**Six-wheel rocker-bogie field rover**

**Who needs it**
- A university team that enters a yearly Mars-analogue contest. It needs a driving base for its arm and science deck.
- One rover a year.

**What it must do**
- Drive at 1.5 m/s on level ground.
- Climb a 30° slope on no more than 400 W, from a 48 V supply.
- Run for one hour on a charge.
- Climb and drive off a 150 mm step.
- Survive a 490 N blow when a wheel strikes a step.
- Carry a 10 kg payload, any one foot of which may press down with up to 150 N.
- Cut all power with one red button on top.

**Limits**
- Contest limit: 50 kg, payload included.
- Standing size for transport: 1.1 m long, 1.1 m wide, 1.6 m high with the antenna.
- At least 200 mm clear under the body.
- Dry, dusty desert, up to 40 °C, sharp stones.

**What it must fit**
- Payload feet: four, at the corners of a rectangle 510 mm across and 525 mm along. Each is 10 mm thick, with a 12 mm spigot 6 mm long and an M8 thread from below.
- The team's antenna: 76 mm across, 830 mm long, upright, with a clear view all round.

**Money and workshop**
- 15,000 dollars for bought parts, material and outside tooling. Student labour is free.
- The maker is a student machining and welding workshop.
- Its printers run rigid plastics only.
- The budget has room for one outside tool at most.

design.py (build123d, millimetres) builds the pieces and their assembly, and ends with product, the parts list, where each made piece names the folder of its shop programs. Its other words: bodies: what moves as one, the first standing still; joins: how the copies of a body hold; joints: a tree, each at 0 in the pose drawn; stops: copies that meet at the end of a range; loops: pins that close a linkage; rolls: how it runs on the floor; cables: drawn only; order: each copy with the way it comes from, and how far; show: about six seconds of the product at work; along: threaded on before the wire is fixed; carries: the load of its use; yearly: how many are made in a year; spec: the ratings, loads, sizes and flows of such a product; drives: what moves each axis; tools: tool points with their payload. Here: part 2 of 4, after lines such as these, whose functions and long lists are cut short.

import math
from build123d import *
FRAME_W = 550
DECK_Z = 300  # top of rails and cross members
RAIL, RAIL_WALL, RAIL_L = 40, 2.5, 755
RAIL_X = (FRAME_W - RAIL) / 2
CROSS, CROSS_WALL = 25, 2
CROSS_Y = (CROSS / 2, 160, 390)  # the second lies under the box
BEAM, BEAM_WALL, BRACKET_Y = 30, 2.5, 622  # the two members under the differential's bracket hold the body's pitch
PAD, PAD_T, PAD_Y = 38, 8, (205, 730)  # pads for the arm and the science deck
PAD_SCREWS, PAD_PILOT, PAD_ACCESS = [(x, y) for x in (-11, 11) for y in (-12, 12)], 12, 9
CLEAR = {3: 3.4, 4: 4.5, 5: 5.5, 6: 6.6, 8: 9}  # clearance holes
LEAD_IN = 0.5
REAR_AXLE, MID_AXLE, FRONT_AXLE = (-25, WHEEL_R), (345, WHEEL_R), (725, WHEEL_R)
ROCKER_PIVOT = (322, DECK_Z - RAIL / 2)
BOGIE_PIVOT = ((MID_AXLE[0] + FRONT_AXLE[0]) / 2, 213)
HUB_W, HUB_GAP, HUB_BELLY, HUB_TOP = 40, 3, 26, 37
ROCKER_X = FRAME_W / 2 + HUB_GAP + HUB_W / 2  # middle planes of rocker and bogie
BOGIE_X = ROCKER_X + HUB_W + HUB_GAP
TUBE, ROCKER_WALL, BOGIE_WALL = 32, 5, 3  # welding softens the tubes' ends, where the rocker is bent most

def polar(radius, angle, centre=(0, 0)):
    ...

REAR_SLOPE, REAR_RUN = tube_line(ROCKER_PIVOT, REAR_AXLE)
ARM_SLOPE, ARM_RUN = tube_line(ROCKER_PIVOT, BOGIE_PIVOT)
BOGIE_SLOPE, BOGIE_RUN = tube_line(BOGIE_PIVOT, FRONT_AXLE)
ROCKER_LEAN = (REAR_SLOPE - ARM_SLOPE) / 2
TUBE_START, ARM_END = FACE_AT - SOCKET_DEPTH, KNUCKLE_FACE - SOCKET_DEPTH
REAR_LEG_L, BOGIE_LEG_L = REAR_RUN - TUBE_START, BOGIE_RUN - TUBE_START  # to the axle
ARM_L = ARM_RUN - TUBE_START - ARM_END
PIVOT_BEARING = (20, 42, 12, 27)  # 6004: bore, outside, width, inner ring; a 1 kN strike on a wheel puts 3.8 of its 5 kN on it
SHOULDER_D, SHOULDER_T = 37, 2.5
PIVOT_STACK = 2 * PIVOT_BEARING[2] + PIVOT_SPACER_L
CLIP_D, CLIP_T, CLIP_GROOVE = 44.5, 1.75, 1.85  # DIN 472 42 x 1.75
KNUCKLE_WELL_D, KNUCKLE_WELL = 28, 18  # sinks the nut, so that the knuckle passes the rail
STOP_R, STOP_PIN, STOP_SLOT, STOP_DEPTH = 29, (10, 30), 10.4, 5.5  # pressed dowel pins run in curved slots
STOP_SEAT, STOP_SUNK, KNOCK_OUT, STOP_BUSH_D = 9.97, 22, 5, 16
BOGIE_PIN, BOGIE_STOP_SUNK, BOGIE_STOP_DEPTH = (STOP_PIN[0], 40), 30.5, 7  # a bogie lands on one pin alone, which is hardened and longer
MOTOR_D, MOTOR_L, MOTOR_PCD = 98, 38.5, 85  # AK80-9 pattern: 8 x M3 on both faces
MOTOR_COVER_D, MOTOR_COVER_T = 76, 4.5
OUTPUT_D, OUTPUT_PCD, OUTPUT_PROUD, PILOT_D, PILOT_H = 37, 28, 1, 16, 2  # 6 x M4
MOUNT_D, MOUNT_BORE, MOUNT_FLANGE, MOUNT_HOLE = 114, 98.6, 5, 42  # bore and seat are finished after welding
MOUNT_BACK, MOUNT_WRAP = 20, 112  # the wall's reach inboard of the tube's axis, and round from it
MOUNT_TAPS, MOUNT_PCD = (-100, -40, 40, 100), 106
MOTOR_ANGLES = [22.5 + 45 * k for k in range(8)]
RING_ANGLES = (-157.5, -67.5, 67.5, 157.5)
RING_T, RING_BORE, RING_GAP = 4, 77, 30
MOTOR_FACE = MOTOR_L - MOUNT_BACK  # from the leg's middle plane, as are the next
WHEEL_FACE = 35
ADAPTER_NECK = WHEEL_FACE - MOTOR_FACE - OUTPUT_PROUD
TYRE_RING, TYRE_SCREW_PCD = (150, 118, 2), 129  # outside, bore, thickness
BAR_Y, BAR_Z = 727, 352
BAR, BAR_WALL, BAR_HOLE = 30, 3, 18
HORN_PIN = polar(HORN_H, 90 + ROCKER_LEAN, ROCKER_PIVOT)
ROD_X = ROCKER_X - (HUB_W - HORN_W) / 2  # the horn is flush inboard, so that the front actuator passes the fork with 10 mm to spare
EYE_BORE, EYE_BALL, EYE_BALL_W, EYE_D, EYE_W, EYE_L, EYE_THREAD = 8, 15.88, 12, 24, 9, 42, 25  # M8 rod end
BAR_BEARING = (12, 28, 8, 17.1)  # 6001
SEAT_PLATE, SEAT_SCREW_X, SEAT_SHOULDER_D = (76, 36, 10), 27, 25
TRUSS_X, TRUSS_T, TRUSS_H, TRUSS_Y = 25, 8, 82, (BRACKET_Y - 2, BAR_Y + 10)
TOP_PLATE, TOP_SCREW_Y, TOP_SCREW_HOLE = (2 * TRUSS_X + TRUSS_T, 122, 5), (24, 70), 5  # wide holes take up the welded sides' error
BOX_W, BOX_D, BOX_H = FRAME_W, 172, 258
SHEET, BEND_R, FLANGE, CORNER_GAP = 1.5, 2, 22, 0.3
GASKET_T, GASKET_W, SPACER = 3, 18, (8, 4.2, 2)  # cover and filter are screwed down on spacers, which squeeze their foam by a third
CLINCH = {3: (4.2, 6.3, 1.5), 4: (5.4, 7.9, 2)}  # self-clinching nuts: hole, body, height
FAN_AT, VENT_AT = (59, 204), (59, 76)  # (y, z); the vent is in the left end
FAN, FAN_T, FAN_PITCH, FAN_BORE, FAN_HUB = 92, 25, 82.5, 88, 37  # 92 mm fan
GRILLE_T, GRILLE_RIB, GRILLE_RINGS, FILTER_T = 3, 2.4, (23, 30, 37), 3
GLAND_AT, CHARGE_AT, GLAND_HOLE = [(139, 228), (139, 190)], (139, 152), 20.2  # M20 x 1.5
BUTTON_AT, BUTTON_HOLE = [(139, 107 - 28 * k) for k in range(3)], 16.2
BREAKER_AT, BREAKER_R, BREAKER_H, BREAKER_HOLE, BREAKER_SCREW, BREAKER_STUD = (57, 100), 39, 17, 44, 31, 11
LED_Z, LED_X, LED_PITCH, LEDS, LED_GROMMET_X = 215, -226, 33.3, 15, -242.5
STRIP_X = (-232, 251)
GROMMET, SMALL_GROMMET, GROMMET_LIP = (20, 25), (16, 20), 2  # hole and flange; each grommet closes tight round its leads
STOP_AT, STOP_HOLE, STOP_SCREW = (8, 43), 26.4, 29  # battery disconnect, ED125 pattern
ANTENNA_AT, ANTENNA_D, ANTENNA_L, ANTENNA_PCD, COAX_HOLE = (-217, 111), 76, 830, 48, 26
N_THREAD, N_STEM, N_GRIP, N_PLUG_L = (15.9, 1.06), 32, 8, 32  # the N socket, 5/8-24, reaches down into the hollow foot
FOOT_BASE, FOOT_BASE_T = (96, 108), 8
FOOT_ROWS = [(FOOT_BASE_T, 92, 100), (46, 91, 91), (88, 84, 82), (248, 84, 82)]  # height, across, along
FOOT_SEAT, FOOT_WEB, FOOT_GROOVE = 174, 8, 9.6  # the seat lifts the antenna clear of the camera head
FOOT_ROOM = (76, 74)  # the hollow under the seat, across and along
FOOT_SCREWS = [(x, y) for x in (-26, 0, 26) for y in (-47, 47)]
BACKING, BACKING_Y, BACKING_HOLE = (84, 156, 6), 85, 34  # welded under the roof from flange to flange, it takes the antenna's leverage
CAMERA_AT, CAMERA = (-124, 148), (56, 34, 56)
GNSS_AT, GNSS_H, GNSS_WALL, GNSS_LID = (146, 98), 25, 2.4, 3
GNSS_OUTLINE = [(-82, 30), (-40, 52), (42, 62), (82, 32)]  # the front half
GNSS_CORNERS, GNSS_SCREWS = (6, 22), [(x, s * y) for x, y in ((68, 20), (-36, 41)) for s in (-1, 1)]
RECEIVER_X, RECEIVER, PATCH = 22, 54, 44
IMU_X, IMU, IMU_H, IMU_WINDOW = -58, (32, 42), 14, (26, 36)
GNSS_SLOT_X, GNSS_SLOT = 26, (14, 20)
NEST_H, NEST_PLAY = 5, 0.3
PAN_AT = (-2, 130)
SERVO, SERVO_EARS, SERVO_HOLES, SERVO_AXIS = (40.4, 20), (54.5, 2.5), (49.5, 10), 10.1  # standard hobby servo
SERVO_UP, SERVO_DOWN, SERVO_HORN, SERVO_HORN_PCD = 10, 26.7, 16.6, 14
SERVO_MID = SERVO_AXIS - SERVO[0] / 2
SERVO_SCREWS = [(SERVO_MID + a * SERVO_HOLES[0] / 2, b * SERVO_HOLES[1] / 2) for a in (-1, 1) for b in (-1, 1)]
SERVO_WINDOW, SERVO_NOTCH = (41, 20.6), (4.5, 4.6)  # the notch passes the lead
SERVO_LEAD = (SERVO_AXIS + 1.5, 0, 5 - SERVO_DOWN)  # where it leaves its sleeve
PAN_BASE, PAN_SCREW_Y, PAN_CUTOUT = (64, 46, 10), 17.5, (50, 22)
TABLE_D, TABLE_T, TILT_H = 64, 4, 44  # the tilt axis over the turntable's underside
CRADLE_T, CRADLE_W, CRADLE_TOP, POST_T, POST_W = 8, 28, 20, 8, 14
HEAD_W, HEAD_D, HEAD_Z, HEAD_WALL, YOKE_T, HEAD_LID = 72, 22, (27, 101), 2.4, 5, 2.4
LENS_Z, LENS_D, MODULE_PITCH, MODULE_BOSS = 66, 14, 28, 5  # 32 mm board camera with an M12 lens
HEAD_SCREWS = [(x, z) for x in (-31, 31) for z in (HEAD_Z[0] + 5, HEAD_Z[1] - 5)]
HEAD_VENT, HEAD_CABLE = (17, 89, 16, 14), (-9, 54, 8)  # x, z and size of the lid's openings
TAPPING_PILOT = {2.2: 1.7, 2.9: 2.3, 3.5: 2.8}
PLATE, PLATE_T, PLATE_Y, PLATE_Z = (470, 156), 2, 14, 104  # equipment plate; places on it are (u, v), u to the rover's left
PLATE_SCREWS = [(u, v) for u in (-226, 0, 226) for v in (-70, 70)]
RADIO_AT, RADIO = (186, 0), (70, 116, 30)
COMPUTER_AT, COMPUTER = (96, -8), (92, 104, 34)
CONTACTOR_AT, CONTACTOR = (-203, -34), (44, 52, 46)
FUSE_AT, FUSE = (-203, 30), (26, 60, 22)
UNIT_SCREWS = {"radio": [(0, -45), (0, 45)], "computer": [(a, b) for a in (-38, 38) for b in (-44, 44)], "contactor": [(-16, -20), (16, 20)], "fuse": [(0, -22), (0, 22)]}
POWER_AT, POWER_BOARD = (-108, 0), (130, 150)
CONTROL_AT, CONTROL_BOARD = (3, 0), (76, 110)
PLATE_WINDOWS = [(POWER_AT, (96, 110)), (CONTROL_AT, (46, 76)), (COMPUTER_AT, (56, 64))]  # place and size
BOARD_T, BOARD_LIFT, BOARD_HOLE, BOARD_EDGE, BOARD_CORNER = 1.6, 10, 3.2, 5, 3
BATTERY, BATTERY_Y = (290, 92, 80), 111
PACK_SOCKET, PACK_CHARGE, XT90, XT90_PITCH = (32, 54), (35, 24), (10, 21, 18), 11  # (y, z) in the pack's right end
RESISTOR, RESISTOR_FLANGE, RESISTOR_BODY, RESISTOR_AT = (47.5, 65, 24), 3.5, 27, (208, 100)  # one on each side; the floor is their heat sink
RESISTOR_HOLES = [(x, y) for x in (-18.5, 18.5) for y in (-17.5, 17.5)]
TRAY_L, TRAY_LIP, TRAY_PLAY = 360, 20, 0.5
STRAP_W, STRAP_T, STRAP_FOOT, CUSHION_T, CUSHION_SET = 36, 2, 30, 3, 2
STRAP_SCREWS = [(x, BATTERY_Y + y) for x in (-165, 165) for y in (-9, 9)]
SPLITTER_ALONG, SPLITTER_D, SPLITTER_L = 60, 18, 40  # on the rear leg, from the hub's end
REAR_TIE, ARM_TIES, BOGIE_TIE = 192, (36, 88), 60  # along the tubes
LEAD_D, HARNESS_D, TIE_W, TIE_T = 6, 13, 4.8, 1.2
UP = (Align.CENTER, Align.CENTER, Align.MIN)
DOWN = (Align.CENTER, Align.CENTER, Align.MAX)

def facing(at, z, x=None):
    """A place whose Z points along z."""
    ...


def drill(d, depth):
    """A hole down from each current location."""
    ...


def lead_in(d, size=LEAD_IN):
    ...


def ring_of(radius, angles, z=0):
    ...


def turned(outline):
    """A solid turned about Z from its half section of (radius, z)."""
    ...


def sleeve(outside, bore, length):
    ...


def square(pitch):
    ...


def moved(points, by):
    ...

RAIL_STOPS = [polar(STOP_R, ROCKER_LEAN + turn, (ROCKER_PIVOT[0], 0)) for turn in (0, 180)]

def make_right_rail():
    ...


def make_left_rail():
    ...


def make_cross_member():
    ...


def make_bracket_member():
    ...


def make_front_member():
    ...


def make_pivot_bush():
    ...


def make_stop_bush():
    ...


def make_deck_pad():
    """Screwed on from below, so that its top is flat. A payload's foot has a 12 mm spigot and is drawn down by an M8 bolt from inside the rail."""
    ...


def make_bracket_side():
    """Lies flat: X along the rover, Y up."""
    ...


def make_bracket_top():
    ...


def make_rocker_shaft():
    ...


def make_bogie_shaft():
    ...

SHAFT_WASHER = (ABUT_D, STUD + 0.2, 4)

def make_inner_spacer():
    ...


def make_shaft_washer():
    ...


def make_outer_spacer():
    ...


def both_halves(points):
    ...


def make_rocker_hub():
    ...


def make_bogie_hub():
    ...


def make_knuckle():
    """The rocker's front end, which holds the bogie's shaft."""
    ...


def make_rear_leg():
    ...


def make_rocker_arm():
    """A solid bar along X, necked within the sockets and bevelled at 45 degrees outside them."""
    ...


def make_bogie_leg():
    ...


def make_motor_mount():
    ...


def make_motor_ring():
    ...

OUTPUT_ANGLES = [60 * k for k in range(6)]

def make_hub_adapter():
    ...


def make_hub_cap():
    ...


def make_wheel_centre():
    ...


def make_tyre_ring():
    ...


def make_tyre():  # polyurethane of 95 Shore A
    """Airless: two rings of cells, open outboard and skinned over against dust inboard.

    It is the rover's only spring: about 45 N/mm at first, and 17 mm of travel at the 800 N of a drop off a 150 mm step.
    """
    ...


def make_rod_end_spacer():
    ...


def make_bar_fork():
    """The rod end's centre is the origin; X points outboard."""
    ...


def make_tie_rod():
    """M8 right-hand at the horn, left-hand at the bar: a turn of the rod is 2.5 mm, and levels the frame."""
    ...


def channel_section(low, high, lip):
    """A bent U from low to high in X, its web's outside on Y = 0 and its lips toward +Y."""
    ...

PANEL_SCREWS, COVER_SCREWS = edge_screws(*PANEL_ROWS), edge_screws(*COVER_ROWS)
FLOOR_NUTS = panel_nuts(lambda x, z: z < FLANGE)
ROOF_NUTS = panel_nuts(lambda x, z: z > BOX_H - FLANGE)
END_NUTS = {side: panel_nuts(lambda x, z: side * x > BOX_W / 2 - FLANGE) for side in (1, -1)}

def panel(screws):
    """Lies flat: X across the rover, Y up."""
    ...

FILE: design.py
def make_rear_panel():
    with BuildPart() as rear:
        add(panel(PANEL_SCREWS))
        with Locations((LED_GROMMET_X, LED_Z)):
            Hole(SMALL_GROMMET[0] / 2)
        with Locations(*[(-u, PLATE_Z + v) for u, v in PLATE_SCREWS]):
            Hole(7.1 / 2)  # blind M4 standoffs, clinched in flush and painted over
    return rear.part


def make_cover_gasket():
    with BuildPart() as gasket:
        with BuildSketch():
            with Locations((0, BOX_H / 2)):
                RectangleRounded(BOX_W - 6, BOX_H - 6, 3)
                RectangleRounded(BOX_W - 6 - 2 * GASKET_W, BOX_H - 6 - 2 * GASKET_W, 3, mode=Mode.SUBTRACT)
            with Locations(*COVER_SCREWS):
                Circle(SPACER[0] / 2, mode=Mode.SUBTRACT)
        extrude(amount=GASKET_T)
    return gasket.part


def board_holes(size):
    return [(a * (size[0] / 2 - BOARD_EDGE), b * (size[1] / 2 - BOARD_EDGE)) for a in (-1, 1) for b in (-1, 1)]


BOARD_POSTS = moved(board_holes(POWER_BOARD), POWER_AT) + moved(board_holes(CONTROL_BOARD), CONTROL_AT)
PLATE_UNIT_SCREWS = [p for name, at in (("radio", RADIO_AT), ("computer", COMPUTER_AT), ("contactor", CONTACTOR_AT), ("fuse", FUSE_AT)) for p in moved(UNIT_SCREWS[name], at)]


def make_equipment_plate():
    with BuildPart() as plate:
        with BuildSketch():
            RectangleRounded(*PLATE, 5)
            with Locations(*PLATE_SCREWS, *PLATE_UNIT_SCREWS):
                Circle(CLEAR[4] / 2, mode=Mode.SUBTRACT)
            with Locations(*BOARD_POSTS):
                Circle(CLINCH[3][0] / 2, mode=Mode.SUBTRACT)
            for at, size in PLATE_WINDOWS:
                with Locations(at):
                    RectangleRounded(*size, 10, mode=Mode.SUBTRACT)
        extrude(amount=PLATE_T)
    return plate.part


def board(size):
    with BuildPart() as pcb:
        with BuildSketch():
            RectangleRounded(*size, BOARD_CORNER)
            with Locations(*board_holes(size)):
                Circle(BOARD_HOLE / 2, mode=Mode.SUBTRACT)
        extrude(amount=BOARD_T)
    return pcb.part


def make_power_board():
    return board(POWER_BOARD)


def make_control_board():
    return board(CONTROL_BOARD)


def make_battery_tray():
    half = BATTERY[1] / 2 + TRAY_PLAY + BEND_R + SHEET
    with BuildPart() as tray:
        with BuildSketch(Plane.YZ):
            add(channel_section(-half, half, TRAY_LIP))
        extrude(amount=TRAY_L / 2, both=True)
        with Locations(*moved(STRAP_SCREWS, (0, -BATTERY_Y))):
            Hole(CLEAR[4] / 2)
    return tray.part


def make_battery_strap():
    x, top = BATTERY[0] / 2 + TRAY_PLAY, BATTERY[2] + CUSHION_SET
    with BuildPart() as strap:
        with BuildSketch(Plane.XZ) as section:
            Polygon(*both_halves([(x, top), (x, 0), (x + STRAP_FOOT, 0), (x + STRAP_FOOT, STRAP_T), (x + STRAP_T, STRAP_T), (x + STRAP_T, top + STRAP_T)])[:6], *[(-a, b) for a, b in [(x + STRAP_T, top + STRAP_T), (x + STRAP_T, STRAP_T), (x + STRAP_FOOT, STRAP_T), (x + STRAP_FOOT, 0), (x, 0), (x, top)]], align=None)
            for radius, corners in ((BEND_R, ((x, top), (x + STRAP_T, STRAP_T))), (BEND_R + STRAP_T, ((x, 0), (x + STRAP_T, top + STRAP_T)))):
                fillet(section.vertices().filter_by(lambda v: any(math.dist((abs(v.X), v.Y), c) < 0.01 for c in corners)), radius)
        extrude(amount=STRAP_W / 2, both=True)
        with Locations(*moved(STRAP_SCREWS, (0, -BATTERY_Y))):
            Hole(CLINCH[4][0] / 2)
    return strap.part


def make_battery_cushion():
    with BuildPart() as cushion:
        with BuildSketch():
            RectangleRounded(BATTERY[0] - 20, STRAP_W - 4, 3)
        extrude(amount=CUSHION_T)
    return cushion.part


def fan_square():
    with BuildSketch() as outline:
        RectangleRounded(FAN, FAN, 4)
        with Locations(*square(FAN_PITCH)):
            Circle(CLEAR[4] / 2, mode=Mode.SUBTRACT)
    return outline.sketch


def make_grille():
    with BuildPart() as grille:
        with BuildSketch():
            add(fan_square())
            Circle(FAN_BORE / 2, mode=Mode.SUBTRACT)
            for r in GRILLE_RINGS[::-1]:
                Circle(r + GRILLE_RIB / 2)
                Circle(r - GRILLE_RIB / 2, mode=Mode.SUBTRACT)
            with PolarLocations(0, 2, 45, 180):
                Rectangle(FAN_BORE + 4, GRILLE_RIB)
            Circle(FAN_HUB / 2 - 2)
        extrude(amount=GRILLE_T)
    return grille.part


def make_air_filter():
    notch = FAN - FAN_PITCH + SPACER[0]
    with BuildPart() as mat:
        with BuildSketch():
            Rectangle(FAN, FAN)
            with Locations(*square(FAN)):  # its corners are notched round the spacers
                RectangleRounded(notch, notch, SPACER[0] / 2, mode=Mode.SUBTRACT)
        extrude(amount=FILTER_T)
    return mat.part


# ---------------------------------------------------------------- on the roof
ANTENNA_ANGLES = (90, 210, 330)


def make_antenna_foot():
    with BuildPart() as foot:
        for z, across, along in FOOT_ROWS:
            with BuildSketch(Plane.XY.offset(z)):
                RectangleRounded(across, along, 6)
        loft(ruled=True)
        with BuildSketch():
            RectangleRounded(*FOOT_BASE, 5)
        extrude(amount=FOOT_BASE_T)
        top = FOOT_ROWS[-1][0]
        with Locations((0, 0, top)):
            drill(ANTENNA_D + 0.4, top - FOOT_SEAT)
            lead_in(ANTENNA_D + 0.4, 1)
            drill(COAX_HOLE, top)
            with Locations(*FOOT_SCREWS):
                drill(CLEAR[5], top)
        with BuildSketch(Plane.XY.offset(FOOT_BASE_T)):
            with Locations(*[(x, y + math.copysign(FOOT_GROOVE / 2, y)) for x, y in FOOT_SCREWS]):
                SlotCenterToCenter(FOOT_GROOVE, FOOT_GROOVE, rotation=90)
        extrude(amount=top, mode=Mode.SUBTRACT)
        with ring_of(ANTENNA_PCD / 2, ANTENNA_ANGLES, FOOT_SEAT):
            drill(CLEAR[5], FOOT_SEAT)
        with BuildSketch():
            RectangleRounded(*FOOT_ROOM, 6)
        extrude(amount=FOOT_SEAT - FOOT_WEB, mode=Mode.SUBTRACT)  # the antenna is screwed on from below
    return foot.part


def make_backing_plate():
    with BuildPart() as plate:
        with BuildSketch():
            with Locations((0, BACKING_Y - ANTENNA_AT[1])):
                RectangleRounded(*BACKING[:2], 4)
            Circle(BACKING_HOLE / 2, mode=Mode.SUBTRACT)  # round the roof's grommet
        extrude(amount=BACKING[2])
        with Locations(*FOOT_SCREWS):
            Hole(5 / 2)  # M5
    return plate.part


def gnss_outline():
    with BuildSketch() as outline:
        Polygon(*[(x, -y) for x, y in GNSS_OUTLINE], *GNSS_OUTLINE[::-1], align=None)
        fillet(outline.vertices().group_by(Axis.X)[0], GNSS_CORNERS[0])
        fillet(outline.vertices().filter_by(lambda v: v.X > GNSS_OUTLINE[1][0] - 1), GNSS_CORNERS[1])
    return outline.sketch


def make_gnss_housing():
    with BuildPart() as housing:
        extrude(gnss_outline(), amount=GNSS_H)
        with BuildSketch(Plane.XY.offset(GNSS_WALL)):
            add(gnss_outline())
            offset(amount=-GNSS_WALL)
        extrude(amount=GNSS_H, mode=Mode.SUBTRACT)
        with BuildSketch(Plane.XY.offset(GNSS_WALL)):  # nests for the receiver and the inertial unit
            for x, (a, b) in ((RECEIVER_X, (RECEIVER, RECEIVER)), (IMU_X, IMU)):
                with Locations((x, 0)):
                    Rectangle(a + 4, b + 4)
                    Rectangle(a + NEST_PLAY, b + NEST_PLAY, mode=Mode.SUBTRACT)
        extrude(amount=NEST_H)
        with Locations(*GNSS_SCREWS):
            Cylinder(4.5, GNSS_H, align=UP)
            Hole(CLEAR[3] / 2)
        with Locations((GNSS_SLOT_X, -GNSS_OUTLINE[2][1], GNSS_H)):
            Box(GNSS_SLOT[0], 20, GNSS_SLOT[1], align=DOWN, mode=Mode.SUBTRACT)
    return housing.part


def make_gnss_lid():
    with BuildPart() as lid:
        extrude(gnss_outline(), amount=GNSS_LID)
        chamfer(lid.faces().sort_by(Axis.Z)[-1].edges(), 1)
        with Locations((IMU_X, 0)):  # a collar holds the inertial unit down
            Box(*IMU, GNSS_H - GNSS_WALL - IMU_H, align=DOWN)
            Box(*IMU_WINDOW, GNSS_H, mode=Mode.SUBTRACT)
        with Locations((RECEIVER_X, 0)):
            Box(PATCH + 1, PATCH + 1, GNSS_H, mode=Mode.SUBTRACT)
        with Locations(*GNSS_SCREWS):
            Hole(CLEAR[3] / 2)
    return lid.part


def servo_window():
    """Round the servo's case, with its output on the origin."""
    with BuildSketch() as window:
        with Locations((SERVO_MID, 0)):
            Rectangle(*SERVO_WINDOW)
        with Locations((SERVO_MID + SERVO_WINDOW[0] / 2, 0)):
            Rectangle(*SERVO_NOTCH, align=(Align.MIN, Align.CENTER))
    return window.sketch


def make_pan_base():
    length, width, height = PAN_BASE
    with BuildPart() as base:
        with BuildSketch():
            with Locations((SERVO_MID, 0)):
                RectangleRounded(length, width, 8)
            add(servo_window(), mode=Mode.SUBTRACT)
        extrude(amount=height)
        with Locations(*[(x, y, height) for x, y in SERVO_SCREWS]):
            drill(TAPPING_PILOT[2.9], height)
        with Locations(*[(SERVO_MID, s * PAN_SCREW_Y, height) for s in (-1, 1)]):
            drill(CLEAR[4], height)
    return base.part


YOKE_X = HEAD_W / 2 - YOKE_T  # the inner faces of the head's legs
TILT_SERVO = facing((YOKE_X - SERVO_HORN, 0, TILT_H), (1, 0, 0), (0, 0, 1))  # on the turntable
HORN_SCREWS = [(0, s * SERVO_HORN_PCD / 2) for s in (-1, 1)]
IDLER_PLAY = 0.5


def make_turntable():
    with BuildPart() as table:
        Cylinder(TABLE_D / 2, TABLE_T, align=UP)
        with Locations(*HORN_SCREWS):
            Hole(CLEAR[3] / 2)
        with Locations((YOKE_X - SERVO_HORN - CRADLE_T / 2, 0)):
            Box(CRADLE_T, CRADLE_W, TILT_H + CRADLE_TOP, align=UP)
        with Locations((IDLER_PLAY + POST_T / 2 - YOKE_X, 0)):
            Box(POST_T, POST_W, TILT_H + POST_W / 2, align=UP)
        extrude(TILT_SERVO * servo_window(), amount=CRADLE_T, dir=(-1, 0, 0), mode=Mode.SUBTRACT)
        with Locations(TILT_SERVO):
            with Locations(*SERVO_SCREWS):
                drill(TAPPING_PILOT[2.9], CRADLE_T)
        with Locations(facing((IDLER_PLAY - YOKE_X, 0, TILT_H), (-1, 0, 0))):
            drill(4, POST_T)  # M3 heat-set insert
    return table.part


def make_camera_head():
    """The tilt axis is X; the lens looks along Y, and the back is open."""
    (low, high), half = HEAD_Z, HEAD_D / 2
    inside = Plane((0, half - HEAD_WALL, 0), (1, 0, 0), (0, -1, 0))
    with BuildPart() as head:
        with BuildSketch(Plane.XZ):
            with Locations((0, (low + high) / 2)):
                RectangleRounded(HEAD_W, high - low, 2)
        extrude(amount=half, both=True)
        with BuildSketch(Plane.YZ.offset(YOKE_X), Plane.YZ.offset(-HEAD_W / 2)):
            Polygon(*both_halves([(half - 6, -half), (half, 6 - half), (half, low + 2)]), align=None)
        extrude(amount=YOKE_T)
        with BuildSketch(inside):
            with Locations((0, (low + high) / 2)):
                Rectangle(HEAD_W - 2 * HEAD_WALL, high - low - 2 * HEAD_WALL)
            with Locations(*HEAD_SCREWS):
                Rectangle(8, 8, mode=Mode.SUBTRACT)
        extrude(amount=HEAD_D, mode=Mode.SUBTRACT)
        with Locations(inside):
            with Locations(*moved(square(MODULE_PITCH), (0, LENS_Z))):
                Cylinder(3, MODULE_BOSS, align=UP)
            with Locations(*[(x, z, MODULE_BOSS) for x, z in moved(square(MODULE_PITCH), (0, LENS_Z))]):
                drill(TAPPING_PILOT[2.2], MODULE_BOSS + 0.8)
            with Locations((0, LENS_Z)):
                drill(LENS_D + 0.6, HEAD_WALL)
            with Locations(*[(x, z, HEAD_D - HEAD_WALL) for x, z in HEAD_SCREWS]):
                drill(TAPPING_PILOT[2.9], 10)
        with Locations(*[facing((HEAD_W / 2, y, z), (1, 0, 0)) for y, z in HORN_SCREWS]):
            drill(CLEAR[3], YOKE_T)
        with Locations(facing((-HEAD_W / 2, 0, 0), (-1, 0, 0))):
            drill(4.3, YOKE_T)
    return head.part


def make_camera_lid():
    """Lies flat: X across, Y up from the tilt axis."""
    low, high = HEAD_Z
    with BuildPart() as lid:
        with BuildSketch():
            with Locations((0, (low + high) / 2)):
                RectangleRounded(HEAD_W, high - low, 2)
            with Locations(*HEAD_SCREWS):
                Circle(3.2 / 2, mode=Mode.SUBTRACT)
            with Locations(HEAD_VENT[:2]):
                RectangleRounded(*HEAD_VENT[2:], 2, mode=Mode.SUBTRACT)
            with Locations(HEAD_CABLE[:2]):
                Circle(HEAD_CABLE[2] / 2, mode=Mode.SUBTRACT)
        extrude(amount=HEAD_LID)
    return lid.part


# ---------------------------------------------------------------- standard parts
CAP_HEAD = {3: (5.5, 2.5), 4: (7, 3), 5: (8.5, 4), 6: (10, 5), 8: (13, 6)}  # ISO 4762: head, key
BUTTON_HEAD = {3: (5.7, 1.65, 2), 4: (7.6, 2.2, 2.5), 5: (9.5, 2.75, 3), 6.35: (11, 3.4, 4), 8: (14, 4.4, 5)}  # ISO 7380: head, height, key
LOCKNUT = {4: (7, 3.2, 5), 6: (10, 5.2, 7), 8: (13, 6.8, 9.2), 10: (16, 8.4, 11.4)}  # ISO 10511: flats, hexagon, height
WASHER = (12, 6.4, 1.6)  # ISO 7089 M6


def screw(d, length, head, key):
    """head: its half section above the bearing face."""
    top, tip = head[-1][1], min(0.12 * d, 0.6)
    with BuildPart() as piece:
        add(turned([(0, -length), (d / 2 - tip, -length), (d / 2, tip - length), (d / 2, 0), *head, (0, top)]))
        with BuildSketch(Plane.XY.offset(top)):
            RegularPolygon(key / 2, 6, major_radius=False)
        extrude(amount=-0.55 * top, mode=Mode.SUBTRACT)
    return piece.part


def make_cap_screw(d, length):
    head, key = CAP_HEAD[d]
    return screw(d, length, [(head / 2, 0), (head / 2, 0.9 * d), (0.45 * head, d)], key)


def make_button_screw(d, length):
    head, high, key = BUTTON_HEAD[d]
    return screw(d, length, [(head / 2, 0), (head / 2, 0.15 * high), (0.45 * head, 0.45 * high), (0.62 * key, high)], key)


def make_tapping_screw(d, length):
    head, high = 1.9 * d, 0.83 * d
    with BuildPart() as piece:
        add(turned([(0, -length), (0.1 * d, -length), (d / 2, 0.8 * d - length), (d / 2, 0), (head / 2, 0), (head / 2, 0.55 * high), (0.33 * head, high), (0, high)]))
        with BuildSketch(Plane.XY.offset(high)):
            with PolarLocations(0, 2, 0, 180):
                Rectangle(d, 0.25 * d)
        extrude(amount=-high / 2, mode=Mode.SUBTRACT)
    return piece.part


def make_shoulder_screw():
    with BuildPart() as piece:
        add(screw(4, YOKE_T + 1, [(3.5, 0), (3.5, 3)], 2))
        with Locations((0, 0, -YOKE_T - 0.4)):
            Cylinder(3 / 2, 5.6, align=DOWN)
    return piece.part


def make_dowel_pin(d, length):
    with BuildPart() as pin:
        Cylinder(d / 2, length, align=UP)
        chamfer(pin.edges().filter_by(GeomType.CIRCLE), d / 10)
    return pin.part


def make_hardened_pin(d, length):
    """ISO 8734: a lead of 15 degrees on the end that goes in, and the other end rounded."""
    r, lead = d / 2, d / 5
    with BuildPart() as pin:
        add(turned([(0, 0), (r - lead * math.tan(math.radians(15)), 0), (r, lead), (r, length), (0, length)]))
        fillet(pin.edges().sort_by(Axis.Z)[-1], 0.08 * d)
    return pin.part


def make_nut(d, flats, height):
    with BuildPart() as nut:
        with BuildSketch():
            RegularPolygon(flats / 2, 6, major_radius=False)
            Circle(d / 2, mode=Mode.SUBTRACT)
        extrude(amount=height)
    return nut.part


def make_locknut(d):
    flats, hexagon, height = LOCKNUT[d]
    with BuildPart() as nut:
        add(make_nut(d, flats, hexagon))
        add(turned([(d / 2, hexagon), (0.47 * flats, hexagon), (0.4 * flats, height), (d / 2, height)]))
    return nut.part


def make_clinch_nut(d):
    hole, body, high = CLINCH[d]
    return turned([(d / 2, -0.9), (hole / 2, -0.9), (hole / 2, 0), (body / 2, 0), (body / 2, high), (d / 2, high)])


def make_insert():
    return turned([(1.5, 0), (2, 0), (2, -5), (1.5, -5)])


def make_blind_standoff():
    return turned([(0, 0), (7.1 / 2, 0), (7.1 / 2, PLATE_Y), (2, PLATE_Y), (2, PLATE_Y - 8), (0, PLATE_Y - 8)])


def make_inner_ring(bearing):
    bore, outside, width, ring = bearing
    return sleeve(ring, bore, width)


def make_outer_ring(bearing):
    """With its balls and seals, which lie below the ring's faces."""
    bore, outside, width, ring = bearing
    r, land, seal = outside / 2, outside / 2 - 2.4, ring / 2 + 0.1
    return turned([(r, 0), (r, width), (land, width), (land, width - 0.3), (seal, width - 0.3), (seal, 0.3), (land, 0.3), (land, 0)])


def make_circlip():
    with BuildPart() as clip:
        with BuildSketch():
            Circle(CLIP_D / 2)
            with Locations((0, -0.8)):
                Circle(CLIP_D / 2 - 3.3, mode=Mode.SUBTRACT)
            with ring_of(CLIP_D / 2 - 3.4, (-68, -112)):
                Circle(2.8)
                Circle(1.25, mode=Mode.SUBTRACT)
            Rectangle(8.5, CLIP_D, align=(Align.CENTER, Align.MAX), mode=Mode.SUBTRACT)
        extrude(amount=CLIP_T)
    return clip.part


def make_rod_end_body():
    """The ball's bore runs along Y, the stud points down."""
    r = EYE_BORE / 2
    with BuildPart() as body:
        Cylinder(EYE_D / 2, EYE_W, rotation=(90, 0, 0))
        fillet(body.edges().filter_by(GeomType.CIRCLE), 1.3)
        add(turned([(0, -EYE_L), (r - 0.9, -EYE_L), (r, 1.2 - EYE_L), (r, EYE_THREAD - EYE_L), (r + 0.4, -13), (r + 0.4, -10), (0, -10)]))
        Sphere(EYE_BALL / 2 + 0.03, rotation=(90, 0, 0), mode=Mode.SUBTRACT)
    return body.part


def make_rod_end_ball():
    with BuildPart() as ball:
        Sphere(EYE_BALL / 2, rotation=(90, 0, 0))
        Box(EYE_D, EYE_BALL_W, EYE_D, mode=Mode.INTERSECT)
        Cylinder(EYE_BORE / 2, EYE_D, rotation=(90, 0, 0), mode=Mode.SUBTRACT)
    return ball.part


def make_grommet(size, leads):
    """leads: x, y and diameter of each bore."""
    hole, flange = (d / 2 for d in size)
    with BuildPart() as grommet:
        with Locations((0, 0, GROMMET_LIP / 2), (0, 0, -SHEET - GROMMET_LIP / 2)):
            Cylinder(flange, GROMMET_LIP)
        fillet(grommet.edges(), 0.4 * GROMMET_LIP)
        Cylinder(hole, SHEET, align=DOWN)
        for x, y, d in leads:
            with Locations((x, y)):
                Hole(d / 2)
    return grommet.part


def make_cable_gland():
    with BuildPart() as gland:
        add(turned([(6.7, -8), (10, -8), (10, 0), (12.5, 0), (12.5, 1), (10.6, 1), (10.6, 8), (12, 8), (12, 19), (10.8, 24), (7.7, 27), (6.7, 27)]))
        with Locations((0, 0, 1)):
            add(make_nut(20, 25, 5.5))
        with Locations((0, 0, 8)):
            add(make_nut(20, 25, 9))
    return gland.part


CHARGE_L, CHARGE_FLANGE, CHARGE_MOUTH, CHARGE_SQUEEZE = 18, 2.5, (14, 6), 0.5  # its cap is a rubber bung


def make_charge_socket():
    with BuildPart() as body:
        add(turned([(0, -CHARGE_L), (8, -CHARGE_L), (8, -10), (10, -10), (10, 0), (14, 0), (14, CHARGE_FLANGE), (0, CHARGE_FLANGE)]))
        with Locations((0, 0, CHARGE_FLANGE)):
            drill(*CHARGE_MOUTH)
        with Locations((-3, 0), (3, 0)):  # shrouded contacts
            drill(2.5, 12)
    return body.part


def make_charge_cap():
    r = CHARGE_MOUTH[0] / 2 + CHARGE_SQUEEZE
    return turned([(0, -4), (r - 1, -4), (r, -2.5), (r, 0), (13.5, 0), (12, 1.5), (0, 1.5)])


def make_antenna_plug():
    """Z = 0 is the mouth of its coupling nut."""
    r = N_THREAD[0] / 2
    return turned([(0, -N_GRIP - 1), (r, -N_GRIP - 1), (r, 0), (10.2, 0), (10.2, -18), (5.5, -18), (5.5, -N_PLUG_L), (0, -N_PLUG_L)])


def make_cable_tie(bundle):
    """Drawn tight round a tube and a bundle that lies on it toward X."""
    at = (TUBE + bundle) / 2
    with BuildPart() as tie:
        for grow, mode in ((TIE_T, Mode.ADD), (0, Mode.SUBTRACT)):
            big, small = TUBE / 2 + grow, bundle / 2 + grow
            turn = math.degrees(math.acos((big - small) / at))
            with BuildSketch():
                Circle(big)
                with Locations((at, 0)):
                    Circle(small)
                Polygon(polar(big, turn), polar(big, -turn), polar(small, -turn, (at, 0)), polar(small, turn, (at, 0)), align=None)
            extrude(amount=TIE_W / 2, both=True, mode=mode)
        with Locations((at + bundle / 2 + 2.5, 0)):
            Box(4, 6, TIE_W + 2)
    return tie.part


def make_harness_tie():
    """Drawn tight round a cross member and the harness that lies against it toward X."""
    half, r = CROSS / 2, HARNESS_D / 2 + 0.2
    centre, turn = (half + r, 0), 2 * math.degrees(math.atan(half / r)) - 180
    with BuildSketch() as held:
        Polygon((-half, -half), (half, -half), polar(r, turn, centre), polar(r, -turn, centre), (half, half), (-half, half), align=None)
        with Locations(centre):
            Circle(r)
    with BuildPart() as tie:
        with BuildSketch():
            offset(held.sketch, amount=TIE_T)
            add(held.sketch, mode=Mode.SUBTRACT)
        extrude(amount=TIE_W / 2, both=True)
        with Locations((-half - 2.5, 0)):
            Box(4, 6, TIE_W + 2)
    return tie.part


# ---------------------------------------------------------------- bought units
def make_actuator_case():
    """Z = 0 is the front face. Stator, 9:1 planetary stage, output bearing, encoder and driver are inside."""
    r, cover, back = MOTOR_D / 2, MOTOR_COVER_D / 2, -MOTOR_L
    seams = [p for z in (-8, -30) for p in ((r, z), (r - 0.6, z), (r - 0.6, z - 1), (r, z - 1))]
    with BuildPart() as case:
        add(turned([(0, -10), (OUTPUT_D / 2 + 0.2, -10), (OUTPUT_D / 2 + 0.2, 0), (r - 1, 0), (r, -1), *seams, (r, back + 1), (r - 1, back), (cover, back), (cover, back - MOTOR_COVER_T + 1), (cover - 1, back - MOTOR_COVER_T), (0, back - MOTOR_COVER_T)]))
        with Locations((cover, 0, back)):  # XT30 (2+2) socket for power and CAN
            Box(10, 17, 6, align=DOWN)
        with Locations((cover + 3, 0, back - 3)):
            Box(4, 14, 4, mode=Mode.SUBTRACT)
        with Locations(*[facing((*polar(MOTOR_PCD / 2, a), z), (0, 0, way)) for a in MOTOR_ANGLES for z, way in ((0, 1), (back, -1))]):
            drill(3, 7)
    return case.part


def make_actuator_output():
    top = OUTPUT_PROUD
    with BuildPart() as output:
        add(turned([(0, -9.9), (OUTPUT_D / 2, -9.9), (OUTPUT_D / 2, top), (PILOT_D / 2, top), (PILOT_D / 2, top + PILOT_H - LEAD_IN), (PILOT_D / 2 - LEAD_IN, top + PILOT_H), (0, top + PILOT_H)]))
        with ring_of(OUTPUT_PCD / 2, OUTPUT_ANGLES, top):
            drill(4, 9)
    return output.part


PLUG_END = (MOTOR_COVER_D / 2 + 18, 0, -MOTOR_L - 3)  # where an actuator's lead begins


def make_actuator_plug():
    with BuildPart() as plug:
        with Locations((PLUG_END[0] - 6.5, 0, PLUG_END[2] - 0.2)):
            Box(13, 16, 6)
        with Locations((PLUG_END[0] - 15, 0, PLUG_END[2])):
            Box(4, 14.04, 4.04)
    return plug.part


def make_harness_splitter():
    with BuildPart() as splitter:
        Cylinder(SPLITTER_D / 2, SPLITTER_L)
        chamfer(splitter.edges().filter_by(GeomType.CIRCLE), 1.5)
    return splitter.part


def make_fan_frame():
    with BuildPart() as frame:
        with BuildSketch(Plane.XY, Plane.XY.offset(FAN_T - 4)):
            add(fan_square())
        extrude(amount=4)
        Cylinder(FAN / 2 - 0.2, FAN_T, align=UP)
        with Locations(*square(FAN_PITCH)):
            Cylinder(4.4, FAN_T, align=UP)
            Hole(CLEAR[4] / 2)
        Hole(FAN_BORE / 2)
        with BuildSketch():
            Circle(FAN_HUB / 2)
            with PolarLocations(0, 2, 0, 180):
                Rectangle(FAN_BORE + 2, 4)
        extrude(amount=3)
        Cylinder(3, 15, align=UP)  # bearing tube
    return frame.part


def make_fan_rotor():
    with BuildPart() as rotor:
        with Locations((0, 0, 3.2)):
            Cylinder(FAN_HUB / 2, FAN_T - 4, align=UP)
        with PolarLocations(29, 7):
            with Locations(Location((0, 0, 14), (42, 0, 0))):
                Box(26, 22, 1.2)
        Cylinder(3.05, 15.1, align=UP, mode=Mode.SUBTRACT)
    return rotor.part


def make_breaker_body():
    with BuildPart() as body:
        with BuildSketch() as outline:
            RegularPolygon(BREAKER_R, 6)
            fillet(outline.vertices(), 5)
        extrude(amount=BREAKER_H)
        with Locations((0, 0, BREAKER_H)):
            Box(46, 44, 4, align=DOWN, mode=Mode.SUBTRACT)
            with Locations((-BREAKER_SCREW, 0), (BREAKER_SCREW, 0)):
                drill(CLEAR[4], BREAKER_H)
                drill(8.4, 5)
        with Locations((-10, 10, BREAKER_H - 4), (10, 10, BREAKER_H - 4)):
            Cylinder(5, 4, align=UP)
        Cylinder(BREAKER_HOLE / 2 - 0.5, 10, align=DOWN)
        with Locations((-BREAKER_STUD, 0), (BREAKER_STUD, 0)):
            Cylinder(3, 22, align=DOWN)
    return body.part


def make_breaker_lever():
    with BuildPart() as lever:
        with BuildSketch():
            SlotCenterPoint((13.5, 0), (0, 0), 11)
        extrude(amount=10)
        fillet(lever.faces().sort_by(Axis.Z)[-1].edges(), 3)
    return lever.part


DISCONNECT, DISCONNECT_STUD, DISCONNECT_AUX, DISCONNECT_TRAVEL, BUTTON_TRAVEL = (72, 46, 62), 16, (30, 15), 8, 1.5


def make_disconnect_body():
    """Z = 0 is the roof's underside; the two M8 studs point forward."""
    with BuildPart() as body:
        Box(*DISCONNECT, align=DOWN)
        fillet(body.edges().filter_by(Axis.Z), 5)
        Cylinder(13, 14, align=UP)
        with Locations((0, 0, 14)):
            drill(12.2, 34)
        with Locations((-STOP_SCREW, 0), (STOP_SCREW, 0)):
            drill(4, 9)
        with Locations(*[facing((s * DISCONNECT_STUD, DISCONNECT[1] / 2, -44), (0, 1, 0)) for s in (-1, 1)]):
            Cylinder(4, 14, align=UP)
        with Locations((*DISCONNECT_AUX, -DISCONNECT[2])):  # tags of the auxiliary contact
            with GridLocations(4, 0, 2, 1):
                Box(0.8, 4.8, 6, align=DOWN)
    return body.part


def make_disconnect_knob():
    top = 14 + DISCONNECT_TRAVEL
    with BuildPart() as knob:
        detent = [(6.12, -10), (6.12, -6), (6, -6)]
        add(turned([(0, -10), *detent, (6, top), (14, top), (15, 38), (22, 44), (31, 48), (31, 58), (27, 61), (0, 63)]))
        fillet(knob.edges().filter_by(GeomType.CIRCLE).filter_by(lambda e: e.radius > 30), 2)
    return knob.part


def make_button_body():
    with BuildPart() as body:
        with BuildSketch():
            RectangleRounded(23, 23, 3)
        extrude(amount=4)
        Cylinder(8, 24, align=DOWN)
        with Locations((-4, 0, -24), (4, 0, -24)):
            Box(0.8, 2.8, 6, align=DOWN)
        with Locations((0, 0, 4)):
            drill(13.2, 3)
    return body.part


def make_button_cap():
    return turned([(0, 1 + BUTTON_TRAVEL), (6.5, 1 + BUTTON_TRAVEL), (6.5, 5.5), (5.5, 6.5), (0, 6.5)])


def make_led_strip():
    with BuildPart() as strip:
        Box(STRIP_X[1] - STRIP_X[0], 12, 1, align=(Align.MIN, Align.CENTER, Align.MIN))
    return strip.part


def make_led():
    with BuildPart() as led:
        with BuildSketch():
            RectangleRounded(12, 9, 3)
        extrude(amount=2)
    return led.part


def make_antenna():
    """A radome over a collinear array, with a cap above and an N socket in its base."""
    r, top = ANTENNA_D / 2, ANTENNA_L
    with BuildPart() as antenna:
        add(turned([(0, -N_STEM), (N_THREAD[0] / 2, -N_STEM), (N_THREAD[0] / 2, 0), (r - 1, 0), (r, 1), (r, top - 24), (r + 1.5, top - 24), (r + 1.5, top - 4), (r - 2.5, top), (0, top), (0, top - 3), (r - 2, top - 3), (r - 2, 16), (6, 16), (6, top - 30), (0, top - 30)]))
        with Locations(*[facing((*polar(ANTENNA_PCD / 2, a), 0), (0, 0, -1)) for a in ANTENNA_ANGLES]):
            drill(5, 12)
    return antenna.part


def make_depth_camera():
    width, deep, high = CAMERA
    with BuildPart() as camera:
        with BuildSketch(Plane.XZ):
            RectangleRounded(width, high, 7, align=(Align.CENTER, Align.MIN))
        extrude(amount=deep / 2, both=True)
        with Locations((0, -deep / 2, high / 2)):
            Box(width - 14, 2, high - 14, mode=Mode.SUBTRACT)
        with Locations(*[facing((x, deep / 2, high / 2 + 4), (0, 1, 0)) for x in (-14, 14)]):
            Cylinder(9, 4, align=UP)
        with Locations((12, 0, high)):
            Cylinder(7, 2, align=UP)
        with Locations((width / 2, 0, 18)):  # USB-C socket
            Box(8, 9, 3.4, mode=Mode.SUBTRACT)
        with Locations(facing((0, 0, 0), (0, 0, -1))):
            drill(6.35, 9)  # 1/4-20
    return camera.part


def make_gnss_receiver():
    with BuildPart() as receiver:
        Box(RECEIVER, RECEIVER, GNSS_H - GNSS_WALL, align=UP)
        Box(PATCH, PATCH, GNSS_H - GNSS_WALL + 2, align=UP)  # patch antenna
        with Locations((0, -RECEIVER / 2, 11)):
            Box(9, 6, 3.4, mode=Mode.SUBTRACT)
    return receiver.part


def make_inertial_unit():
    with BuildPart() as unit:
        Box(*IMU, IMU_H, align=UP)
        with Locations((IMU[0] / 2, 0, 9.5)):
            Box(6, 10, 4, mode=Mode.SUBTRACT)
    return unit.part


def make_servo_case():
    with BuildPart() as case:
        with Locations((SERVO_MID, 0, -SERVO_DOWN)):
            Box(*SERVO, SERVO_UP + SERVO_DOWN, align=UP)
        fillet(case.edges().filter_by(Axis.Z), 1)
        with BuildSketch():
            with Locations((SERVO_MID, 0)):
                RectangleRounded(SERVO_EARS[0], SERVO[1], 1.6)
            with Locations(*SERVO_SCREWS):
                Circle(2.2, mode=Mode.SUBTRACT)
        extrude(amount=SERVO_EARS[1])
        with Locations(SERVO_LEAD):
            Box(3, 4, 4, align=(Align.MAX, Align.CENTER, Align.CENTER))
        with Locations((0, 0, SERVO_UP)):
            Cylinder(5, 1.6, align=UP)
        with Locations((0, 0, SERVO_UP + 1.6)):
            drill(6, 6)
    return case.part


def make_servo_output():
    """The spline with its aluminium disc horn."""
    with BuildPart() as output:
        add(turned([(0, SERVO_UP - 4.3), (2.95, SERVO_UP - 4.3), (2.95, SERVO_UP + 1.7), (4.5, SERVO_UP + 1.7), (4.5, SERVO_HORN - 3.5), (10, SERVO_HORN - 3.5), (10, SERVO_HORN), (0, SERVO_HORN)]))
        with ring_of(SERVO_HORN_PCD / 2, (0, 90, 180, 270), SERVO_HORN):
            drill(3, 3.5)
    return output.part


def make_camera_module():
    """Z = 0 is the board's lens side."""
    with BuildPart() as module:
        Box(32, 32, 1.6, align=DOWN)
        with Locations(*square(MODULE_PITCH)):
            Hole(1.2)
        Box(16, 16, 4, align=UP)
        Cylinder(LENS_D / 2, 14, align=UP)
        with Locations((6, HEAD_CABLE[1] - LENS_Z, -1.6)):  # USB socket
            Box(10, 5, 4, align=DOWN)
    return module.part

def plate_unit(size, screws, sockets=(), studs=()):
    """A cased unit that is screwed on from behind. sockets: places along its upper and lower edge; studs: on its face."""
    with BuildPart() as unit:
        with BuildSketch():
            RectangleRounded(*size[:2], 4)
        extrude(amount=size[2])
        with Locations(*[facing((*p, 0), (0, 0, -1)) for p in screws]):
            drill(4, 8)
        for u, way in sockets:
            with Locations((u, way * size[1] / 2, size[2] - 12)):
                Box(12, 10, 7, mode=Mode.SUBTRACT)
        for p in studs:
            with Locations((*p, size[2])):
                Cylinder(3, 10, align=UP)
    return unit.part


COMPUTER_PORTS = {"gnss": (-18, 1), "mast": (0, 1), "depth": (18, 1), "radio": (36, 1), "control": (-30, -1), "power": (-10, -1)}
RADIO_PORTS = {"data": (-20, 1), "antenna": (20, 1), "power": (-20, -1)}
CONTACTOR_STUDS, FUSE_STUDS = [(10, -12), (10, 12), (-10, 12)], [(0, -18), (0, 18)]  # make, common, break


def make_computer():
    with BuildPart() as computer:
        add(plate_unit(COMPUTER, UNIT_SCREWS["computer"], COMPUTER_PORTS.values()))
        with Locations((0, 0, COMPUTER[2])):
            with GridLocations(8, 0, 9, 1):
                Box(4, COMPUTER[1] - 24, 6, align=DOWN, mode=Mode.SUBTRACT)  # cooling fins
    return computer.part


def make_radio():
    return plate_unit(RADIO, UNIT_SCREWS["radio"], RADIO_PORTS.values())


def make_contactor():
    return plate_unit(CONTACTOR, UNIT_SCREWS["contactor"], [(0, -1)], CONTACTOR_STUDS)


def make_main_fuse():
    return plate_unit(FUSE, UNIT_SCREWS["fuse"], studs=FUSE_STUDS)


PACK_END = facing((BATTERY[0] / 2, 0, 0), (1, 0, 0), (0, 1, 0))  # X forward, Y up
PLUG_TONGUE = (8, 19, 10)


def make_battery():
    with BuildPart() as battery:
        Box(*BATTERY, align=UP)
        fillet(battery.edges().filter_by(Axis.Z), 5)
        with Locations(PACK_END * Pos(*PACK_SOCKET)):
            Box(*PLUG_TONGUE, align=DOWN, mode=Mode.SUBTRACT)
        with Locations(PACK_END * Pos(*PACK_CHARGE)):
            Box(6, 11, PLUG_TONGUE[2], align=DOWN, mode=Mode.SUBTRACT)
    return battery.part


def make_battery_plug():
    across, high, deep = PLUG_TONGUE
    with BuildPart() as plug:
        Box(*XT90, align=UP)
        fillet(plug.edges().filter_by(Axis.Z), 2)
        Box(across + 0.04, high + 0.04, deep - 1, align=DOWN)
    return plug.part


def make_resistor():
    """Its two-core lead leaves the end toward Y."""
    width, length, high = RESISTOR
    with BuildPart() as resistor:
        Box(width, length, RESISTOR_FLANGE, align=UP)
        Box(RESISTOR_BODY, length, high, align=UP)
        with Locations((0, 0, high)):
            with GridLocations(4.5, 0, 5, 1):
                Box(2, length, 3, align=DOWN, mode=Mode.SUBTRACT)
        with Locations(*RESISTOR_HOLES):
            Hole(CLEAR[4] / 2)
    return resistor.part


# ---------------------------------------------------------------- places
SIDES = (1, -1)  # right, left


def on_side(side, x, spot, heading=0.0):
    """A place on one side at (y, z): Z points outboard, X along the heading, which counts from forward toward up."""
    return facing((side * x, *spot), (side, 0, 0), (0, *polar(1, heading)))


def flipped(place):
    return place * Rot(180, 0, 0)


def spread(places, spots, z=0.0):
    """Each of the spots, at that height on each of the places."""
    return [place * Pos(*spot, z) for place in places for spot in spots]


def lifted(places, z):
    return [place * Pos(0, 0, z) for place in places]


def circle(d, angles):
    return [polar(d / 2, a) for a in angles]


AXLES = [(ROCKER_X, REAR_AXLE, REAR_SLOPE), (BOGIE_X, MID_AXLE, BOGIE_SLOPE), (BOGIE_X, FRONT_AXLE, 180 - BOGIE_SLOPE)]
LEG_ENDS = [on_side(s, *axle) for s in SIDES for axle in AXLES]  # right rear, middle, front, then the left three
WHEELS = [on_side(s, x + WHEEL_FACE, spot, -90) for s in SIDES for x, spot, _ in AXLES]
MOTORS = lifted(LEG_ENDS, MOTOR_FACE)
REAR_LEGS = [on_side(s, ROCKER_X, polar(REAR_LEG_L, REAR_SLOPE, REAR_AXLE), 180 + REAR_SLOPE) for s in SIDES]
ARMS = [on_side(s, ROCKER_X, polar(ARM_L + ARM_END, 180 - ARM_SLOPE, BOGIE_PIVOT), -ARM_SLOPE) for s in SIDES]
BOGIE_LEGS = [on_side(s, x, polar(BOGIE_LEG_L, up, spot), 180 + up) for s in SIDES for x, spot, up in AXLES[1:]]
ROCKER_HUBS = [on_side(s, ROCKER_X - HUB_W / 2, ROCKER_PIVOT, 90 + ROCKER_LEAN) * Rot(0, 0, -90) for s in SIDES]
BOGIE_HUBS = [on_side(s, BOGIE_X - HUB_W / 2, BOGIE_PIVOT, 90) * Rot(0, 0, -90) for s in SIDES]
KNUCKLES = [on_side(s, ROCKER_X - HUB_W / 2, BOGIE_PIVOT, 180 - ARM_SLOPE) for s in SIDES]
PIVOT_SEATS = lifted(ROCKER_HUBS + BOGIE_HUBS, SHOULDER_T)
PIVOT_BEARINGS = [seat * Pos(0, 0, z) for seat in PIVOT_SEATS for z in (0, PIVOT_STACK - PIVOT_BEARING[2])]
BAR_MIDDLE = Pos(0, BAR_Y, BAR_Z)
SEAT_PLATES = lifted([BAR_MIDDLE, flipped(BAR_MIDDLE)], BAR / 2)
BAR_BEARINGS = lifted(SEAT_PLATES, SEAT_PLATE[2] - BAR_BEARING[2])
FORKS = [facing((s * ROD_X, BAR_Y, BAR_Z), (0, 0, 1), (s, 0, 0)) for s in SIDES]
HORNS = [on_side(s, ROD_X, HORN_PIN) for s in SIDES]
HORN_EYES = [facing((s * ROD_X, HORN_PIN[0], BAR_Z), (0, -1, 0), (0, 0, 1)) for s in SIDES]
FORK_EYES = [facing((s * ROD_X, BAR_Y, BAR_Z), (0, 1, 0), (1, 0, 0)) for s in SIDES]
ROCKER_STOPS = [on_side(s, FRAME_W / 2, (y, ROCKER_PIVOT[1] + z)) for s in SIDES for y, z in RAIL_STOPS]
BOGIE_STOPS = spread(KNUCKLES, [(STOP_R, 0)], HUB_W)
M10_SEATS = lifted(PIVOT_SEATS, PIVOT_STACK)  # each takes a washer and a locknut
M10_SEATS += [flipped(on_side(s, FRAME_W / 2 - RAIL, ROCKER_PIVOT)) for s in SIDES] + [flipped(k) for k in lifted(KNUCKLES, KNUCKLE_WELL)]
M10_SEATS += [flipped(Pos(0, BAR_Y, DECK_Z - BEAM)), Pos(0, BAR_Y, DECK_Z + TRUSS_H + TOP_PLATE[2])]
PADS = [Pos(s * RAIL_X, y, DECK_Z) for s in SIDES for y in PAD_Y]
PAD_BOLTS = [flipped(place) for place in spread(PADS, PAD_SCREWS, -RAIL_WALL)]
BRACKET_TOP = Pos(0, TRUSS_Y[0], DECK_Z + TRUSS_H)

BOX = Pos(0, 0, DECK_Z)
ROOF = Pos(0, 0, DECK_Z + BOX_H)
REAR_FACE = facing((0, 0, DECK_Z), (0, -1, 0), (1, 0, 0))  # X across, Y up
FRONT_FACE = facing((0, BOX_D, DECK_Z), (0, -1, 0), (1, 0, 0))
RIGHT_FACE = facing((BOX_W / 2, 0, DECK_Z), (1, 0, 0), (0, 1, 0))  # X forward, Y up
LEFT_INSIDE = facing((SHEET - BOX_W / 2, 0, DECK_Z), (1, 0, 0), (0, 1, 0))
PLATE_BACK = facing((0, PLATE_Y, DECK_Z + PLATE_Z), (0, 1, 0), (-1, 0, 0))
PLATE_FACE = PLATE_BACK * Pos(0, 0, PLATE_T)
FAN_SEAT = RIGHT_FACE * Pos(*FAN_AT, -SHEET - GRILLE_T - FAN_T)
VENT = LEFT_INSIDE * Pos(*VENT_AT)
BREAKER = RIGHT_FACE * Pos(*BREAKER_AT)
LEVER = BREAKER * Pos(-11.5, -13, BREAKER_H - 4)
BUTTONS = spread([RIGHT_FACE], BUTTON_AT)
GLANDS = spread([RIGHT_FACE], [*GLAND_AT, CHARGE_AT])
FOOT = ROOF * Pos(*ANTENNA_AT)
GNSS = ROOF * Pos(*GNSS_AT)
EMERGENCY = ROOF * Pos(*STOP_AT, -SHEET)
PAN_SERVO = ROOF * Pos(*PAN_AT, PAN_BASE[2])
TABLE = PAN_SERVO * Pos(0, 0, SERVO_HORN)
HEAD = TABLE * Pos(0, 0, TILT_H)
HEAD_BACK = HEAD * facing((0, -HEAD_D / 2, 0), (0, -1, 0), (1, 0, 0))
MODULE = HEAD * facing((0, HEAD_D / 2 - HEAD_WALL - MODULE_BOSS, LENS_Z), (0, 1, 0), (-1, 0, 0))
IDLER = HEAD * facing((IDLER_PLAY - YOKE_X, 0, 0), (-1, 0, 0))
TRAY = Pos(0, BATTERY_Y, DECK_Z + SHEET)
PACK = TRAY * Pos(0, 0, SHEET)
PACK_PLUG = PACK * PACK_END * Pos(*PACK_SOCKET)
RESISTORS = [Pos(s * RESISTOR_AT[0], RESISTOR_AT[1], DECK_Z + SHEET) for s in SIDES]
ANTENNA_PLUG = FOOT * Pos(0, 0, FOOT_SEAT - N_STEM + N_GRIP)
POWER = PLATE_BACK * Pos(*POWER_AT, BOARD_LIFT)
CONTROL = PLATE_BACK * Pos(*CONTROL_AT, BOARD_LIFT)
SHELL_NUTS = [FLOOR_NUTS, ROOF_NUTS, END_NUTS[1], END_NUTS[-1]]


def along_tube(tube, at, toward):
    """A place on a tube: Z along it, X square to it."""
    return facing((tube * Pos(at, 0, 0)).position, (tube * Pos(1, 0, 0)).position - tube.position, toward)


SPLITTER_SEATS = [along_tube(tube, SPLITTER_ALONG, (0, *polar(1, 90 + REAR_SLOPE))) for tube in REAR_LEGS]
SPLITTERS = [seat * Pos((TUBE + SPLITTER_D) / 2, 0, 0) for seat in SPLITTER_SEATS]
TIES = [along_tube(tube, REAR_TIE, (0, *polar(1, REAR_SLOPE - 90))) for tube in REAR_LEGS]  # under the rear legs
TIES += [along_tube(tube, at, (0, *polar(1, way * 90 - ARM_SLOPE))) for at, way in zip(ARM_TIES, (-1, 1)) for tube in ARMS]  # under and on the arms
TIES += [along_tube(tube, BOGIE_TIE, (-side, 0, 0)) for tube, side in zip(BOGIE_LEGS, (1, 1, -1, -1))]  # inboard on the bogie legs

if __name__ == "__main__":
    cross, pad, bush, truss = make_cross_member(), make_deck_pad(), make_pivot_bush(), make_bracket_side()
    rocker_shaft, bogie_shaft, inner_spacer, outer_spacer = make_rocker_shaft(), make_bogie_shaft(), make_inner_spacer(), make_outer_spacer()
    rocker_hub, bogie_hub, knuckle = make_rocker_hub(), make_bogie_hub(), make_knuckle()
    rear_leg, arm, bogie_leg, mount, ring = make_rear_leg(), make_rocker_arm(), make_bogie_leg(), make_motor_mount(), make_motor_ring()
    adapter, cap, centre, tyre = make_hub_adapter(), make_hub_cap(), make_wheel_centre(), make_tyre()
    fork, rod, eye_spacer, grille = make_bar_fork(), make_tie_rod(), make_rod_end_spacer(), make_grille()
    case, output, plug, splitter = make_actuator_case(), make_actuator_output(), make_actuator_plug(), make_harness_splitter()
    button_body, button_cap, button_nut = make_button_body(), make_button_cap(), make_nut(16, 19, 3)
    servo_case, servo_output, resistor = make_servo_case(), make_servo_output(), make_resistor()
    eye, ball, jam_nut = make_rod_end_body(), make_rod_end_ball(), make_nut(8, 13, 4)

    def copies(piece, places):
        return [place * piece for place in places]

    assembly = Compound(children=[
        Pos(RAIL_X, 0, ROCKER_PIVOT[1]) * make_right_rail(),  # Right rail-1
        Pos(-RAIL_X, 0, ROCKER_PIVOT[1]) * make_left_rail(),  # Left rail-1
        *[Pos(0, y, DECK_Z - CROSS / 2) * cross for y in CROSS_Y],  # Cross member
        Pos(0, BRACKET_Y, DECK_Z - BEAM / 2) * make_bracket_member(),  # Bracket member-1
        Pos(0, BAR_Y, DECK_Z - BEAM / 2) * make_front_member(),  # Front member-1
        *[on_side(s, FRAME_W / 2 - RAIL, ROCKER_PIVOT) * bush for s in SIDES],  # Pivot bush
        *[facing((s * TRUSS_X - TRUSS_T / 2, TRUSS_Y[0], DECK_Z), (1, 0, 0), (0, 1, 0)) * truss for s in SIDES],  # Bracket side
        BRACKET_TOP * make_bracket_top(),  # Bracket top-1
        *copies(make_cap_screw(4, 12), spread([BRACKET_TOP], [(s * TRUSS_X, y) for s in SIDES for y in TOP_SCREW_Y], TOP_PLATE[2])),  # Bracket screw
        *copies(pad, PADS),  # Deck pad
        *copies(make_button_screw(4, 10), PAD_BOLTS),  # Pad screw
        *copies(rocker_shaft, lifted(ROCKER_HUBS, -HUB_GAP)),  # Rocker shaft
        *copies(bogie_shaft, lifted(BOGIE_HUBS, -HUB_GAP)),  # Bogie shaft
        *copies(make_inner_ring(PIVOT_BEARING), PIVOT_BEARINGS),  # Pivot bearing inner
        *copies(make_outer_ring(PIVOT_BEARING), PIVOT_BEARINGS),  # Pivot bearing outer
        *copies(inner_spacer, lifted(PIVOT_SEATS, PIVOT_BEARING[2])),  # Inner spacer
        *copies(outer_spacer, lifted(PIVOT_SEATS, PIVOT_BEARING[2])),  # Outer spacer
        *copies(make_circlip(), lifted(PIVOT_SEATS, PIVOT_STACK + 0.05)),  # Circlip
        *copies(make_shaft_washer(), M10_SEATS),  # Shaft washer
        *copies(make_locknut(10), lifted(M10_SEATS, SHAFT_WASHER[2])),  # Locknut M10
        *copies(make_stop_bush(), lifted(ROCKER_STOPS, -RAIL)),  # Stop bush
        *copies(make_dowel_pin(*STOP_PIN), lifted(ROCKER_STOPS, -STOP_SUNK)),  # Rocker stop
        *copies(make_hardened_pin(*BOGIE_PIN), lifted(BOGIE_STOPS, -BOGIE_STOP_SUNK)),  # Bogie stop
        *copies(rocker_hub, ROCKER_HUBS),  # Rocker hub
        *copies(rear_leg, REAR_LEGS),  # Rear leg
        *copies(arm, ARMS),  # Rocker arm
        *copies(knuckle, KNUCKLES),  # Knuckle
        *copies(bogie_hub, BOGIE_HUBS),  # Bogie hub
        *copies(bogie_leg, BOGIE_LEGS),  # Bogie leg
        *copies(mount, lifted(LEG_ENDS, -MOUNT_BACK)),  # Motor mount
        *copies(ring, lifted(LEG_ENDS, -MOUNT_BACK - RING_T)),  # Motor ring
        *copies(case, MOTORS),  # Actuator case
        *copies(output, lifted(WHEELS, -ADAPTER_NECK - OUTPUT_PROUD)),  # Actuator output
        *copies(plug, MOTORS),  # Actuator plug
        *copies(make_cap_screw(3, 10), spread(MOTORS, circle(MOTOR_PCD, MOTOR_ANGLES), MOUNT_FLANGE)),  # Motor screw
        *copies(make_button_screw(3, 10), [flipped(p) for p in spread(LEG_ENDS, circle(MOUNT_PCD, MOUNT_TAPS) + circle(MOTOR_PCD, RING_ANGLES), -MOUNT_BACK - RING_T)]),  # Ring screw
        *copies(adapter, lifted(WHEELS, -ADAPTER_NECK)),  # Hub adapter
        *copies(centre, WHEELS),  # Wheel centre
        *copies(tyre, WHEELS),  # Tyre
        *copies(make_tyre_ring(), lifted(WHEELS, -TYRE_RING[2])),  # Tyre ring
        *copies(make_tapping_screw(3.5, 9.5), map(flipped, spread(WHEELS, circle(TYRE_SCREW_PCD, OUTPUT_ANGLES), -TYRE_RING[2]))),  # Tyre screw
